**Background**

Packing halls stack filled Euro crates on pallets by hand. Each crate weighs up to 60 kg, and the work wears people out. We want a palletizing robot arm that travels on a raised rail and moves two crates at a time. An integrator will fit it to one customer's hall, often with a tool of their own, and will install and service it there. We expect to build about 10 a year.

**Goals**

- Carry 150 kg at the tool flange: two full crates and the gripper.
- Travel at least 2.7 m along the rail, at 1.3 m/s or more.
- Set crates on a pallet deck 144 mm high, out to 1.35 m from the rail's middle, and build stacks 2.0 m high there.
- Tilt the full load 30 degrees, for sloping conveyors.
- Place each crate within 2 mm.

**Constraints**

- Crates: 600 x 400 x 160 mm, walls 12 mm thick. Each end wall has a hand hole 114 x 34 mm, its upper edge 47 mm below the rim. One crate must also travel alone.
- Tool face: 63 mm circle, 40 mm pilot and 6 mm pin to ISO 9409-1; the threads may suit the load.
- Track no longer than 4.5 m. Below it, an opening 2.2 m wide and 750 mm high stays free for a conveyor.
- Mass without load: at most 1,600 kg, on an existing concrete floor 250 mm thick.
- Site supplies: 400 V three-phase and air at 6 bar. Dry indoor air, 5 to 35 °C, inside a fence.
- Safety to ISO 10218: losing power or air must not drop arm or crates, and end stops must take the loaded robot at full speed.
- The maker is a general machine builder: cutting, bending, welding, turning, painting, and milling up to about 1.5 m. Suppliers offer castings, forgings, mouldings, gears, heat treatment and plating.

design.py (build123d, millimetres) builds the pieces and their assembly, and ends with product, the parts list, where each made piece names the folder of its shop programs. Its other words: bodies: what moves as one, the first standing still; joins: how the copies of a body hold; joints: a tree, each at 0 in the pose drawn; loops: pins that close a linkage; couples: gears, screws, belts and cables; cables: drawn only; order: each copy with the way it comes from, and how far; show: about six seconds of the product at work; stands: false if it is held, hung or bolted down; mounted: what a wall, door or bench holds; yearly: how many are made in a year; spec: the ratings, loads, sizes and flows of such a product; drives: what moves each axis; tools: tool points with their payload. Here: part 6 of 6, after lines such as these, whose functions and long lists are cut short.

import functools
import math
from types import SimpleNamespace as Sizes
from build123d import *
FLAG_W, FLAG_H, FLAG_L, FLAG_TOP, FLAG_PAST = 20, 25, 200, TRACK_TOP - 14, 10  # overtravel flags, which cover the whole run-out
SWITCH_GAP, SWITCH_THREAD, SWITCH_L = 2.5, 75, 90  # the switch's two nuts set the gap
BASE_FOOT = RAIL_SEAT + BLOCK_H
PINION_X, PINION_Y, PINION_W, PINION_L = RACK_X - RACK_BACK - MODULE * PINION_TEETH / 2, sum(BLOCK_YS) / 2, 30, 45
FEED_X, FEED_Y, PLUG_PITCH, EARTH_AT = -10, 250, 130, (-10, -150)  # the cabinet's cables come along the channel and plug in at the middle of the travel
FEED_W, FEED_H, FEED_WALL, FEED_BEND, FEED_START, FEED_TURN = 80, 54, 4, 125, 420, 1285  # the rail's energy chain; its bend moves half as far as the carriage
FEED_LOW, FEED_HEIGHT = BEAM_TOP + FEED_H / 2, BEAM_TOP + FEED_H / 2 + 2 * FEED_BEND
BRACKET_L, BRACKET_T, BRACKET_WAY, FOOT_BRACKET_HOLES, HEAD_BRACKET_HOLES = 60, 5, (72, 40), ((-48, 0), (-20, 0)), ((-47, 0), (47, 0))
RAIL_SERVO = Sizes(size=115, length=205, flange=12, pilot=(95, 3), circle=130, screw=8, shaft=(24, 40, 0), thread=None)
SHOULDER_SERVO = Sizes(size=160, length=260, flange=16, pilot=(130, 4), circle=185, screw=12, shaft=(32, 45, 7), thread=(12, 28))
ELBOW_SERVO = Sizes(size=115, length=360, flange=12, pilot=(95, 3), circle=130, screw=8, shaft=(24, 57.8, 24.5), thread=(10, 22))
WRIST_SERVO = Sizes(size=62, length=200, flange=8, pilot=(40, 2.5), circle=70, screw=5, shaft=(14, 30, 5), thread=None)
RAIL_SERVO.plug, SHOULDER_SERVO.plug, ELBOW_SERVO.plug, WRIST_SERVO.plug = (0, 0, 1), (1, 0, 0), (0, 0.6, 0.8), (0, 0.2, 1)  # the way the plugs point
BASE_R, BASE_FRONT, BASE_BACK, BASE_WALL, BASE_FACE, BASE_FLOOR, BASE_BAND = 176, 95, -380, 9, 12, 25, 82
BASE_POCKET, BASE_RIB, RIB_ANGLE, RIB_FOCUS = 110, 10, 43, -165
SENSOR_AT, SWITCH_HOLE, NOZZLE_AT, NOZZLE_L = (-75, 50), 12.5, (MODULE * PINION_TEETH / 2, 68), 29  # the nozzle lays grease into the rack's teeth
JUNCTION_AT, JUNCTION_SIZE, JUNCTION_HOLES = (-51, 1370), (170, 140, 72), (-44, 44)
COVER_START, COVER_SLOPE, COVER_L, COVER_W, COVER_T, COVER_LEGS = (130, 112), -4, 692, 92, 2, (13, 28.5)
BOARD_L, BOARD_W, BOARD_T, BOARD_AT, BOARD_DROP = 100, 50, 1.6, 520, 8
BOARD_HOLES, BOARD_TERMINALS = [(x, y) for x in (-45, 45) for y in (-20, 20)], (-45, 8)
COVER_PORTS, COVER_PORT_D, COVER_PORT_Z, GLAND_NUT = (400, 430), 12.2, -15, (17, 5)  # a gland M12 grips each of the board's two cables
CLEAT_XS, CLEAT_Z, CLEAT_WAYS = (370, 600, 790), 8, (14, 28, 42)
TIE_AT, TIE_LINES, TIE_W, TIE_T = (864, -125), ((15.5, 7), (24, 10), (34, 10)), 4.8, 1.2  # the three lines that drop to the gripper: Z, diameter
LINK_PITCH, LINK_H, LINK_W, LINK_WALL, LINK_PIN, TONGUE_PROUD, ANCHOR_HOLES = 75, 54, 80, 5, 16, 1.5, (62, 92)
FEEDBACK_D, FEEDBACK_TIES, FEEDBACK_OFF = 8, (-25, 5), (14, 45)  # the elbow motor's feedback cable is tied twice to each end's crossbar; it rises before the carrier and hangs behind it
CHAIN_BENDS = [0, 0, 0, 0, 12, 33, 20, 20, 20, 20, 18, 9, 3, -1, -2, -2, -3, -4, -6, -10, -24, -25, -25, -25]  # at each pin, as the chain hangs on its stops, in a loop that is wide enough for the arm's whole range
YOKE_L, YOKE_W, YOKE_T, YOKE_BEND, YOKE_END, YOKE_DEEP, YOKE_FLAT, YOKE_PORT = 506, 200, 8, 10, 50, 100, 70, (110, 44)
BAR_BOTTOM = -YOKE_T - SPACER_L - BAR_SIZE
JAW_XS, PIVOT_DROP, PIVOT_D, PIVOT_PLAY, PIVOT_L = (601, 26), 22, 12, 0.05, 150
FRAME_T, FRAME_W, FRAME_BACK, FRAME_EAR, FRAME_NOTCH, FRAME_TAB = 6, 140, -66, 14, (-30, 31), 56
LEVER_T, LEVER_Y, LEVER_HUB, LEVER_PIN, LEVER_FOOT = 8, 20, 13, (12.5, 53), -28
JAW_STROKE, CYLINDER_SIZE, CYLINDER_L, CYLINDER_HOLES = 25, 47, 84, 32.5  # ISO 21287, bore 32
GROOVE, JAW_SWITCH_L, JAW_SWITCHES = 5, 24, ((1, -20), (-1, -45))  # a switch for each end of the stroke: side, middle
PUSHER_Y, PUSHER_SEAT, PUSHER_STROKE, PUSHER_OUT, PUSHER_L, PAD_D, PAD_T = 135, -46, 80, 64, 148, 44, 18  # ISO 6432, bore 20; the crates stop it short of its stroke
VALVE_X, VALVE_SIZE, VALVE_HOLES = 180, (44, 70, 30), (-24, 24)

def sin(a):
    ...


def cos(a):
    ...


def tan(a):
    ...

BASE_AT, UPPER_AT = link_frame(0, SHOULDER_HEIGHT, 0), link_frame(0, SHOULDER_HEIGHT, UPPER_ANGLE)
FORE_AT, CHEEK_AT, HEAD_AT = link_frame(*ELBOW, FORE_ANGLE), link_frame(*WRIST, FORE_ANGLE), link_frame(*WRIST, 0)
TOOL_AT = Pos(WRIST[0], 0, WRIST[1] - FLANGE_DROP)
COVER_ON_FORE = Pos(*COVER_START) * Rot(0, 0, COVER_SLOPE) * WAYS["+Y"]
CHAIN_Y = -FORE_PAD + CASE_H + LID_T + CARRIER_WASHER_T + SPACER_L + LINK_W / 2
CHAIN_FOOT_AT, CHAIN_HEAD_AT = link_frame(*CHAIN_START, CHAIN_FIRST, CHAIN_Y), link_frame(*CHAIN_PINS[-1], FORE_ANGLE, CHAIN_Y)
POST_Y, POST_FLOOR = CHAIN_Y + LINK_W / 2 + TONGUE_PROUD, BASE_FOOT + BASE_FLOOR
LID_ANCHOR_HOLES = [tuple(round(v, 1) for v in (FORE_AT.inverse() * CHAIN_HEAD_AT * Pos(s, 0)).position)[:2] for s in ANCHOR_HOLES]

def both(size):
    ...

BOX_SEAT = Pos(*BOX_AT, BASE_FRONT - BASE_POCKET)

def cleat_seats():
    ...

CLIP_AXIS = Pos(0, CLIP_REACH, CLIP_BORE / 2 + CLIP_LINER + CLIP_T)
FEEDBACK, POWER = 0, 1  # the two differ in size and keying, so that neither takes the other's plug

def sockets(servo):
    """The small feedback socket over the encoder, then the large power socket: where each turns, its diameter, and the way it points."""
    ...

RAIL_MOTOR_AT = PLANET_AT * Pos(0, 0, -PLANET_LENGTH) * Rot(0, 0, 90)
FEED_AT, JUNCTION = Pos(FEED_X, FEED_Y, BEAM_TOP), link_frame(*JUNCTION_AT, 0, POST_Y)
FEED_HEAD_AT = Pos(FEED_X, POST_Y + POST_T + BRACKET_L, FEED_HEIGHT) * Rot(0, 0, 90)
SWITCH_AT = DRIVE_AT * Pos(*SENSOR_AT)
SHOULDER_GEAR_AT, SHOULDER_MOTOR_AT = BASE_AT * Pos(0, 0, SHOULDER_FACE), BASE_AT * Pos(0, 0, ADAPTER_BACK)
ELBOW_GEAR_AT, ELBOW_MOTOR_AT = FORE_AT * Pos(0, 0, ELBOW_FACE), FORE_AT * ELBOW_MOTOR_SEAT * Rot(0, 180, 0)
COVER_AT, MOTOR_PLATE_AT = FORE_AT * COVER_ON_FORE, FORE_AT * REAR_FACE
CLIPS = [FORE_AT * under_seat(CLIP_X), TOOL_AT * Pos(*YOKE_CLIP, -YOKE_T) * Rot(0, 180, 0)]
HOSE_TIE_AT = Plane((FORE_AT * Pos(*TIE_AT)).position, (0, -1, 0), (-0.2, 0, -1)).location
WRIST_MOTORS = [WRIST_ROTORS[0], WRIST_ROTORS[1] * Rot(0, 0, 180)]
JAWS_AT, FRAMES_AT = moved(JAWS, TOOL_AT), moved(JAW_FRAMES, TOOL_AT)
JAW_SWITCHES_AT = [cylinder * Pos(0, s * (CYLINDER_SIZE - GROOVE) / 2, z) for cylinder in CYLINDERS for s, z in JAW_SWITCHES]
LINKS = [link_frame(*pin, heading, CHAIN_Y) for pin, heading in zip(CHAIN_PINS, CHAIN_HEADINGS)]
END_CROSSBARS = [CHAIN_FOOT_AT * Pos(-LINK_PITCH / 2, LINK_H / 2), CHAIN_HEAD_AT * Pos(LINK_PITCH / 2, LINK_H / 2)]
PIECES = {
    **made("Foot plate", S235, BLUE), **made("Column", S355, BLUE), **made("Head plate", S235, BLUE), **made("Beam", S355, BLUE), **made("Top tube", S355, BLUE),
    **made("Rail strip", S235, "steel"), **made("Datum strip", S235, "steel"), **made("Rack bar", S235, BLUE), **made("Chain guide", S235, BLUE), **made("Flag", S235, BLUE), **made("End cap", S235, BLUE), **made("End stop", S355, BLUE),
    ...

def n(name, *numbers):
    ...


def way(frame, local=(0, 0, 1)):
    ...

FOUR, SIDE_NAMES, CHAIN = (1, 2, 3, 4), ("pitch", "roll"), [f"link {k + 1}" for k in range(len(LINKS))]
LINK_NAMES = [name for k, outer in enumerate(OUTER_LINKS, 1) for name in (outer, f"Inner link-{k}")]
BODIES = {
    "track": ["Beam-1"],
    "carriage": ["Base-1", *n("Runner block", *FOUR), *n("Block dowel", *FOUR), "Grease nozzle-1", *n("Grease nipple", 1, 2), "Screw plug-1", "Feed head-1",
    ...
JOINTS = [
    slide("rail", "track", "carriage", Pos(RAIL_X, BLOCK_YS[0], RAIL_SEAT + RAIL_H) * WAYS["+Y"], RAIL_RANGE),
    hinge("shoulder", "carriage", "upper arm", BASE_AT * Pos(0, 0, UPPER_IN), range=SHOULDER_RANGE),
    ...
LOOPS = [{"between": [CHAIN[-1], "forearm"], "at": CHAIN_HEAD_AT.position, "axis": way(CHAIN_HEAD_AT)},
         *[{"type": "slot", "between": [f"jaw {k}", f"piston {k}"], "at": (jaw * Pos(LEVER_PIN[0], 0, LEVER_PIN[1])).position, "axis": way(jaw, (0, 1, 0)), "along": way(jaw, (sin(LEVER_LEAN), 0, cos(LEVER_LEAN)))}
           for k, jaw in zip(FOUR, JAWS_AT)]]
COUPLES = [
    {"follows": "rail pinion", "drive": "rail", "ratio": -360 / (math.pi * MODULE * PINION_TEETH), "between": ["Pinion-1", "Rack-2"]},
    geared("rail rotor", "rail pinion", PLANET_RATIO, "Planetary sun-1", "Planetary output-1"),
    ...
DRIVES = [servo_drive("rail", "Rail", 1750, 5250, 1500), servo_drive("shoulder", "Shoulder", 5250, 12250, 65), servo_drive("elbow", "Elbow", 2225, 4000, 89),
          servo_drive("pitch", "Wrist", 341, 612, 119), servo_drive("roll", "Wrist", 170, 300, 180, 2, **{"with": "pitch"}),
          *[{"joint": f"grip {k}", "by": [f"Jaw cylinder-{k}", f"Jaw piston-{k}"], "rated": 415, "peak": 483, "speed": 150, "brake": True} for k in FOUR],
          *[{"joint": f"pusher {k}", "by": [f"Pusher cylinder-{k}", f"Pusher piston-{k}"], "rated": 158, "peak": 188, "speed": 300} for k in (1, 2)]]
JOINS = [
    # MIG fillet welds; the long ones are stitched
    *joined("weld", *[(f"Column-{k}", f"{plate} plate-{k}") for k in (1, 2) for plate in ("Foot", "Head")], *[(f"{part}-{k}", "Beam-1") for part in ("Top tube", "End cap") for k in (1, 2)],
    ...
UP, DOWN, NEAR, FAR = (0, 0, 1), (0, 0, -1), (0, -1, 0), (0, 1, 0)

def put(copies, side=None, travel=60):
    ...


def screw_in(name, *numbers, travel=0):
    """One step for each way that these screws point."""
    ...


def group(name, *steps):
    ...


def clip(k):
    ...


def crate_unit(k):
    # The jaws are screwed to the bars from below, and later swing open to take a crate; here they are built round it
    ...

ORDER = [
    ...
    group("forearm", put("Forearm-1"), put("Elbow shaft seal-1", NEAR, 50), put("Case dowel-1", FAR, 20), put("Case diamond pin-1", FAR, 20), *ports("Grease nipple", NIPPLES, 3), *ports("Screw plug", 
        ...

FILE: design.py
          put("@cover", way(COVER_AT), 40), *screw_in("Cover screw"), *[put(f"Hose cleat-{k}", way(FORE_AT * place), 20) for k, place in enumerate(cleat_seats(), 1)], *screw_in("Cleat screw"), *clip(1)),
    put("@forearm", FAR, 110), *screw_in("Elbow large screw"), *screw_in("Elbow small screw"),
    put(n("Carrier washer", 1, 2), FAR, 20), put(n("Spacer", 5, 6), FAR, 20), put(["Carrier foot-1", *LINK_NAMES, "Carrier head-1"], (1, 0, 0), 700), *screw_in("Carrier foot screw"), *screw_in("Carrier head screw"),
    group("yoke", put("Yoke-1"), put("Tool spigot-1", UP, 10), put("Type plate-1", NEAR, 10), *screw_in("Type plate screw"),
          put(n("Hose grommet", 1, 2), UP, 12), *clip(2), put(n("Valve", 1, 2), DOWN), *screw_in("Valve screw"), put(n("Spacer", *FOUR), DOWN), put(n("Bar", 1, 2), DOWN), *screw_in("Bar bolt"), put(n("Bar nut", *FOUR), UP, 25),
          put("Pusher stay-1", NEAR, 20), put("Pusher stay-2", FAR, 20), *screw_in("Stay screw"), *[put([f"Pusher cylinder-{k}", f"Pusher piston-{k}"], UP, 160) for k in (1, 2)],
          put(n("Pusher nut", 1, 2), DOWN, 110), put(n("Pad nut", 1, 2), DOWN, 25), put(n("Pusher pad", 1, 2), DOWN, 20)),
    put("@yoke", DOWN), *screw_in("Tool screw"), *crate_unit(1), *crate_unit(2), {"put": ["Hose tie-1"], "in_place": "tied"}, {"put": n("Carrier tie", *FOUR), "in_place": "tied"},
]


# ---- Cables and hoses
def run(body, frame, d, *corners):
    """A line of that diameter from corner to corner on one body, with a round bend at each."""
    corners = [(frame * Pos(c)).position for c in corners]
    ways = [(b - a).normalized() for a, b in zip(corners, corners[1:])]
    points = [[body, corners[0], ways[0]]]
    for corner, before, after in zip(corners[1:], ways, ways[1:]):
        half = before.get_angle(after) / 2
        apex = [[body, corner + (after - before).normalized() * BEND * d * (1 / cos(half) - 1), (before + after).normalized()]] if half > 30 else []
        points += [[body, corner - before * BEND * d * tan(half), before], *apex, [body, corner + after * BEND * d * tan(half), after]]
    return points + [[body, corners[-1], ways[-1]]]


def hung(body, *points):
    """A smooth line through all but the first and the last of those points, which only aim it."""
    points = [Vector(p) for p in points]
    return [[body, point, (after - before).normalized()] for before, point, after in zip(points, points[1:], points[2:])]


def cable(d, finish, *runs):
    return {"d": d, "finish": finish, "through": [point for points in runs for point in points]}


def plug(frame, servo, k, lead):
    """The last two corners before a motor's FEEDBACK or POWER socket."""
    root, size, direction = sockets(servo)[k]
    return [(frame * Pos(root + direction * (2.4 * size + more))).position for more in (lead, 0)]


def in_carrier(y, z):
    return [[name, (frame * Pos(LINK_PITCH / 2, y, z)).position, way(frame, (1, 0, 0))] for name, frame in zip(CHAIN, LINKS)]


def to_forearm(d, y, z):
    """From the junction box up the post and through the carrier; y and z are its lane there."""
    corner, inlet = [(CHAIN_FOOT_AT * Pos(-LINK_PITCH / 2 - back, y, z)).position for back in (140 + 2.5 * y, 0)]
    return run("carriage", Location(), d, (-120 - y, inlet.Y, JUNCTION_TOP), corner, inlet) + in_carrier(y, z)


def outlet(y, z, x=-60):
    """A point of a lane where it leaves the carrier, on the forearm."""
    return (x, LID_ANCHOR_HOLES[0][1] + y, z - CHAIN_Y)


def wrist_cable(lane, motor, socket):
    z, passing = LANES[lane], -229 - 11 * lane
    corner, end = plug(FORE_AT.inverse() * WRIST_MOTORS[motor], WRIST_SERVO, socket, 30 + 12 * lane + 32 * (socket == FEEDBACK))
    return cable(8, SHEATH[socket], to_forearm(8, 8, z),
                 run("forearm", FORE_AT, 8, outlet(8, z), outlet(8, z, 32 + 5 * lane), (32 + 5 * lane, 64, passing), (corner.X, 64, passing), (corner.X, 72, corner.Z), corner, end))


def elbow_feedback():
    """Up beside the shoulder motor's cables and across the carrier's foot, in a slack span to the carrier's head, back across that and in an arch to the motor."""
    d, near, far = FEEDBACK_D, CHAIN_Y - LINK_W / 2 - FEEDBACK_OFF[0], CHAIN_Y + LINK_W / 2 + FEEDBACK_OFF[1]
    foot, head = [[(bar * Pos(0, d / 2, CHAIN_Y - y)).position for y in across] for bar, across in zip(END_CROSSBARS, ((near, far), (far, CHAIN_Y - LINK_W / 2)))]
    span = [(x, far, z) for x, z in ((50, 1778), (122, 1845), (128, 1950), (45, 2200), (150, 2420), (380, 2540))]
    arch = [(FORE_AT * Pos(corner)).position for corner in ((-150, 130, -272), (-150, 285, -165))]
    rising = run("carriage", Location(), d, (JUNCTION_SIDE, 300, 1432), (50, 300, 1432), (95, near, 1475), (220, near, 1600), (215, near, 1720), (120, near, 1790), *foot, span[0])
    leaving = run("forearm", Location(), d, span[-1], *head, *arch, *plug(ELBOW_MOTOR_AT, ELBOW_SERVO, FEEDBACK, 160))
    return cable(d, GREEN, rising[:-1], hung("upper arm", foot[-1], *span, head[0]), leaving[1:])


def through(body, places):
    return [[body, place.position, way(place, (1, 0, 0))] for place in places]

def under_forearm(k, cleats, *clips):
    """Through the k-th way of those cleats, and down through the tie toward the gripper."""
    ways = [FORE_AT * seat * Pos(0, CLEAT_WAYS[k], 10) for seat in cleat_seats()[-cleats:]]
    return through("forearm", [*ways, *clips]) + [["forearm", (HOSE_TIE_AT * Pos(TIE_LINES[k][0], 0)).position, way(HOSE_TIE_AT)]]


def air_supply(k, *under_yoke):
    z, y = CLEAT_Z + CLEAT_WAYS[k], 22 - 11 * k
    start = run("forearm", FORE_AT, 10, outlet(-8, LANES[k - 1]), outlet(-8, LANES[k - 1], 20 + 12 * k), (20 + 12 * k, -145, -270), (20 + 12 * k, -145, z), (150, -124, z))
    return cable(10, HOSE, to_forearm(10, -8, LANES[k - 1]), start, under_forearm(k, 3), run("gripper", TOOL_AT, 10, (-225, y - 30, 110), (-225 + 10 * k, y - 11, 46), (-YOKE_PORT[0], y - 11, 46), (-YOKE_PORT[0], y - 11, -28), *under_yoke))


def gripper_lines(side):
    frame, end, jaw = TOOL_AT * Rot(0, 0, 180 * side), JAW_XS[0] + FRAME_BACK - CYLINDER_L, JAWS_AT[2 * side]
    middle, axis, valve = JAW_XS[1] - FRAME_BACK + CYLINDER_L, BAR_BOTTOM - PIVOT_DROP + LEVER_PIN[1], -YOKE_T - VALVE_SIZE[2]
    leads = [(frame.inverse() * switch * Pos(0, 0, -JAW_SWITCH_L / 2)).position for switch in JAW_SWITCHES_AT[4 * side:4 * side + 4]]
    return [*[cable(2.5, BLACK, run("gripper", frame, 2.5, p, (250, p.Y, p.Z), (250, 1.3 * p.Y, -16), (VALVE_X + VALVE_SIZE[0] / 2, 1.3 * p.Y, -16))) for p in leads[:2]],
            *[cable(2.5, BLACK, run("gripper", frame, 2.5, p, (VALVE_X + 10, p.Y, p.Z), (VALVE_X + 10, 1.4 * p.Y, valve))) for p in leads[2:]],
            *[cable(6, HOSE, run("gripper", frame, 6, (VALVE_X + 15, y, valve), (VALVE_X + 15, y, axis - 12), (end, y, axis - 12))) for y in (-8, 8)],
            *[cable(6, HOSE, run("gripper", frame, 6, (VALVE_X + 19, y, valve), (VALVE_X + 19, y, axis), (middle, y, axis))) for y in (-15, 15)],
            *[cable(6, "white plastic", run("gripper", frame, 6, (VALVE_FACE, y, z), (x, y, z), (x, y, z + 44), *to_port)) for x, y, z, to_port in (
                (YOKE_PORT[0] + 8, 13, -25, [(60, 75, 19), (0, 94, 19), (0, 94, PUSHER_SEAT + PUSHER_L - 15), (0, PUSHER_Y - 13.5, PUSHER_SEAT + PUSHER_L - 15)]),
                (YOKE_PORT[0] + 10, -5, -30, [(90, 90, 14), (38, PUSHER_Y, 14), (38, PUSHER_Y, PUSHER_SEAT + 8), (13.5, PUSHER_Y, PUSHER_SEAT + 8)]))],
            cable(4, BLACK, run(f"jaw {2 * side + 1}", jaw, 4, (16, 125, -29), (16, 125, -15)),
                  run("gripper", frame, 4, (570, 88, -84), (500, 74, -81), (290, 74, -81), (280, 74, -48), (275, 0, -20), (VALVE_X + VALVE_SIZE[0] / 2 + 34, 0, -20)))]


BEND, LANES, GREEN, BLACK, HOSE = 3.6, (21, 7, -7, -21), "#3c7a34 rubber", "black rubber", "#2f6be6 plastic"
SHEATH = {FEEDBACK: GREEN, POWER: BLACK}
JUNCTION_TOP, JUNCTION_FRONT, JUNCTION_SIDE = JUNCTION_AT[1] + JUNCTION_SIZE[1] / 2, POST_Y - JUNCTION_SIZE[2], JUNCTION_AT[0] + JUNCTION_SIZE[0] / 2
FEED_LANE, VALVE_FACE = BRACKET_WAY[0] / 2, VALVE_X - VALVE_SIZE[0] / 2
PORTS = [(COVER_ON_FORE * Pos(s, COVER_W / 2, COVER_PORT_Z)).position for s in COVER_PORTS]
TERMINALS = [(COVER_ON_FORE * Pos(BOARD_AT + BOARD_TERMINALS[0] - 2, y, -COVER_T - BOARD_DROP - BOARD_T - 4)).position for y in both(2 * BOARD_TERMINALS[1])]

# Supplies, all from the cabinet through the harness connector and the rail's energy chain to the junction box:
#   400 V 3 ph 32 A feeds five servo drives; 24 V 10 A feeds the brakes; 24 V 2 A feeds the sensors, and a switched 24 V 2 A the valves; each has its fuse in the cabinet. Air at 6 bar.
#   A green and yellow wire bonds the track to the connector's earth; the junction box earths the base, and each motor's power cable earths the link that it sits on.
#   The cabinet's stop buttons and the overtravel switch open its two contactors and take the 24 V off all brakes.
#   Each brake has its own output at its drive, and that and the brake release box's feed are each fused at 2 A.
# Rail motor: drive 1 (20 A peak), power and brake cable 4 x 1.5 + 2 x 1, feedback cable; both from the junction box.
# Shoulder motor: drive 2 (45 A peak), power and brake cable 4 x 4 + 2 x 1, feedback cable; both from the junction box.
# Elbow motor: drive 3 (24 A peak), power and brake cable 4 x 1.5 + 2 x 1 in the carrier, feedback cable (torsion-rated) in a slack span behind it, tied to its two end brackets.
# Pitch and roll motors: drives 4 and 5 (6 A peak), power and brake cable 4 x 0.75 + 2 x 0.5 and feedback cable each, in the carrier.
# Brake release box: frees one brake at a time from the brake supply, by its own cable. Overtravel switch: the cabinet's safety input.
# Tool board: both 24 V supplies and an IO-Link line for each valve terminal, by the tool cable in the carrier; a second cable goes on to the valve terminals.
#   Glands grip both at the cover, and the second flexes only between its clips on the forearm and under the yoke.
# Valve terminals: one for each crate, with an air hose of its own; one valve works the crate's two jaw cylinders, and shuts them when it has no current, the other a pusher.
#   Each reports its air pressure, its crate sensor and the four switches of its jaws one by one; the robot moves off only when they agree.
# Plugs, glands and push-in fittings at the lines' ends, and the air's ways inside valves and cylinders are left off
CABLES = [
    *[cable(FEED_LANE, "black plastic", [["track", (x, y, FEED_LOW), FAR] for y in (FEED_Y + PLUG_PITCH / 2 - 10, FEED_START, 850)],
            [["track", (x, FEED_TURN + FEED_BEND * sin(a), FEED_HEIGHT - FEED_BEND * (1 + cos(a))), (0, cos(a), sin(a))] for a in range(0, 181, 45)],
            [["carriage", (x, y, FEED_HEIGHT), NEAR] for y in (900, FEED_HEAD_AT.position.Y, POST_Y)]) for x in (FEED_X - FEED_LANE / 2, FEED_X + FEED_LANE / 2)],
    cable(5, "#b5c428 plastic", [["track", (FEED_AT * Pos(EARTH_AT[0], y, z)).position, NEAR] for y, z in ((10 - PLUG_PITCH / 2, 25), (EARTH_AT[1] + 22, 3.5))]),
    *[cable(d, SHEATH[socket], run("carriage", Location(), d, (x, JUNCTION_FRONT, z), (x, y, z), (x, y, top)))
      for socket, d, z in ((FEEDBACK, 8, 1352), (POWER, 12, 1372)) for x, y, top in [plug(RAIL_MOTOR_AT, RAIL_SERVO, socket, 0)[1]]],
    # The shoulder motor's cables leave the box's front, clear of the plane in which the carrier swings
    *[cable(d, SHEATH[socket], run("carriage", Location(), d, (port, JUNCTION_FRONT, z), (port, turn, z), (190, y, 1490), (x, y, 1600), (x - 20, y - 20, 1735), *plug(SHOULDER_MOTOR_AT, SHOULDER_SERVO, socket, lead)))
      for socket, d, port, turn, x, y, z, lead in ((FEEDBACK, 8, 15, 243, 280, 260, 1425, 110), (POWER, 14, -10, 230, 262, 243, 1405, 130))],
    cable(5, BLACK, run("carriage", SWITCH_AT, 5, (0, 0, FLAG_TOP + SWITCH_GAP + SWITCH_L - BASE_FOOT), (0, 0, 90), (0, JUNCTION_FRONT - PINION_Y - SENSOR_AT[1], 90))),
    cable(7, BLACK, run("carriage", BASE_AT * BOX_SEAT, 7, (0, 0, 0), (0, 0, -120), (28, -55, -200), (28, -55, BASE_POCKET - BASE_FRONT - JUNCTION_FRONT))),
    elbow_feedback(),
    cable(12, BLACK, to_forearm(12, -8, LANES[3]), run("forearm", FORE_AT, 12, outlet(-8, LANES[3]), outlet(-8, LANES[3], 66), (66, 78, -252), (-170, 78, -215), *plug(FORE_AT.inverse() * ELBOW_MOTOR_AT, ELBOW_SERVO, POWER, 48))),
    wrist_cable(0, 0, POWER), wrist_cable(1, 0, FEEDBACK), wrist_cable(2, 1, POWER), wrist_cable(3, 1, FEEDBACK),
    cable(7, BLACK, to_forearm(7, -8, LANES[2]), run("forearm", FORE_AT, 7, outlet(-8, LANES[2]), outlet(-8, LANES[2], 56), (62, -110, -240), (150, -70, -110), (250, 35, -85), PORTS[0] + (0, 0, -52), PORTS[0] + (0, 0, 54), TERMINALS[0])),
    cable(7, HOSE, run("forearm", FORE_AT, 7, TERMINALS[1], PORTS[1] + (0, 0, 38), PORTS[1] + (0, 0, -52), (650, -66, -80), (720, -60, CLEAT_Z + CLEAT_WAYS[0]), (760, -58, CLEAT_Z + CLEAT_WAYS[0])), under_forearm(0, 1, CLIPS[0] * CLIP_AXIS),
          run("gripper", TOOL_AT, 7, (-215, -8, 110), (-205, 11, 36), (-YOKE_PORT[0], 11, 36), (-YOKE_PORT[0], 11, -28), (90, 11, -28), (90, 63, -28), (20, 63, -28)), through("gripper", [CLIPS[1] * CLIP_AXIS]),
          run("gripper", TOOL_AT, 7, (-145, 63, -15), (-VALVE_X, 63, -18), (-VALVE_X, VALVE_SIZE[1] / 2, -18))),
    cable(6, BLACK, run("gripper", TOOL_AT, 6, (-VALVE_FACE, 28, -20), (VALVE_FACE, 28, -20))),
    # Like the tool cable, each hose slides in the yoke's grommet and has a loop of 450 under the yoke, for the wrist's whole range
    air_supply(1, (101, 0, -28), (101, 74, -28), (-75, 74, -28), (-135, 30, -28), (-VALVE_FACE, 30, -28)),
    air_supply(2, (110, -11, -28), (110, -85, -28), (-85, -85, -28), (-85, -11, -39), (80, -11, -39), (130, -22, -30), (VALVE_FACE, -22, -30)),
    *gripper_lines(0), *gripper_lines(1),
]


def hanging(loop, crest):
    return {CHAIN[k]: bent - CHAIN_BENDS[k] for k, bent in [*enumerate(loop), *enumerate(crest, -len(crest))]}


LIFTED = hanging((0, 0, 0, 0, 14, 36, 20, 20, 20, 20, 20, 9, 3), (-9, -18, -25, -25, -25))
CARRYING = hanging((0, 0, 0, 0, 0, 0, 15, 20, 20, 20, 20, 20, 19), (-15, -25, -25, -25, -25))
SETTING_DOWN = hanging((0, 0, 0, 0, 0, 0, -20, -4, 14, 20, 20, 20, 36), (-25, -25, -25, -25, -25))
RETURNING = hanging((0, 0, 0, 0, 12, 32, 20, 20, 20, 20, 16, 8, 3), (-15, -25, -25, -25, -25))
JAWS_OPEN = {**{f"grip {k}": JAW_STROKE * (-1) ** k for k in FOUR}, "pusher 1": PUSHER_OUT, "pusher 2": PUSHER_OUT}
product = {
    "name": "Crate-stacking robot on a raised rail", "yearly": 10, "pieces": PIECES, "bodies": BODIES, "joins": JOINS, "joints": JOINTS, "loops": LOOPS, "couples": COUPLES,
    "drives": DRIVES, "tools": [{"on": "Tool flange-1", "at": TOOL_AT.position, "payload_kg": 150}], "cables": CABLES, "order": ORDER,
    # It works inside a fence with an interlocked gate, which belongs to the cell and keeps hands from the rack and the links
    "stands": False, "mounted": [*n("Foot plate", 1, 2), *n("Anchor stud", *range(1, 9))],
    "show": [{"move": {"shoulder": 8, "elbow": 6, "pitch": -14, **LIFTED}, "seconds": 0.6},
             {"move": {"rail": -1250, "roll": 90, "shoulder": -25, "elbow": 15, "pitch": 10, **CARRYING}, "seconds": 1.3},
             {"move": {"shoulder": -57.5, "elbow": 26.1, "pitch": 31.4, **SETTING_DOWN}, "seconds": 1},
             {"move": JAWS_OPEN, "seconds": 0.4},
             {"move": dict.fromkeys(JAWS_OPEN, 0), "seconds": 0.4},
             {"move": {"shoulder": -5, "elbow": -5, "pitch": 10, "rail": 280, **RETURNING}, "seconds": 1.6},
             {"move": {"shoulder": 0, "elbow": 0, "pitch": 0, "rail": 0, "roll": 0, **dict.fromkeys(LIFTED, 0)}, "seconds": 0.8}],
    "spec": {"grams": 1400000, "volts": 400},
}
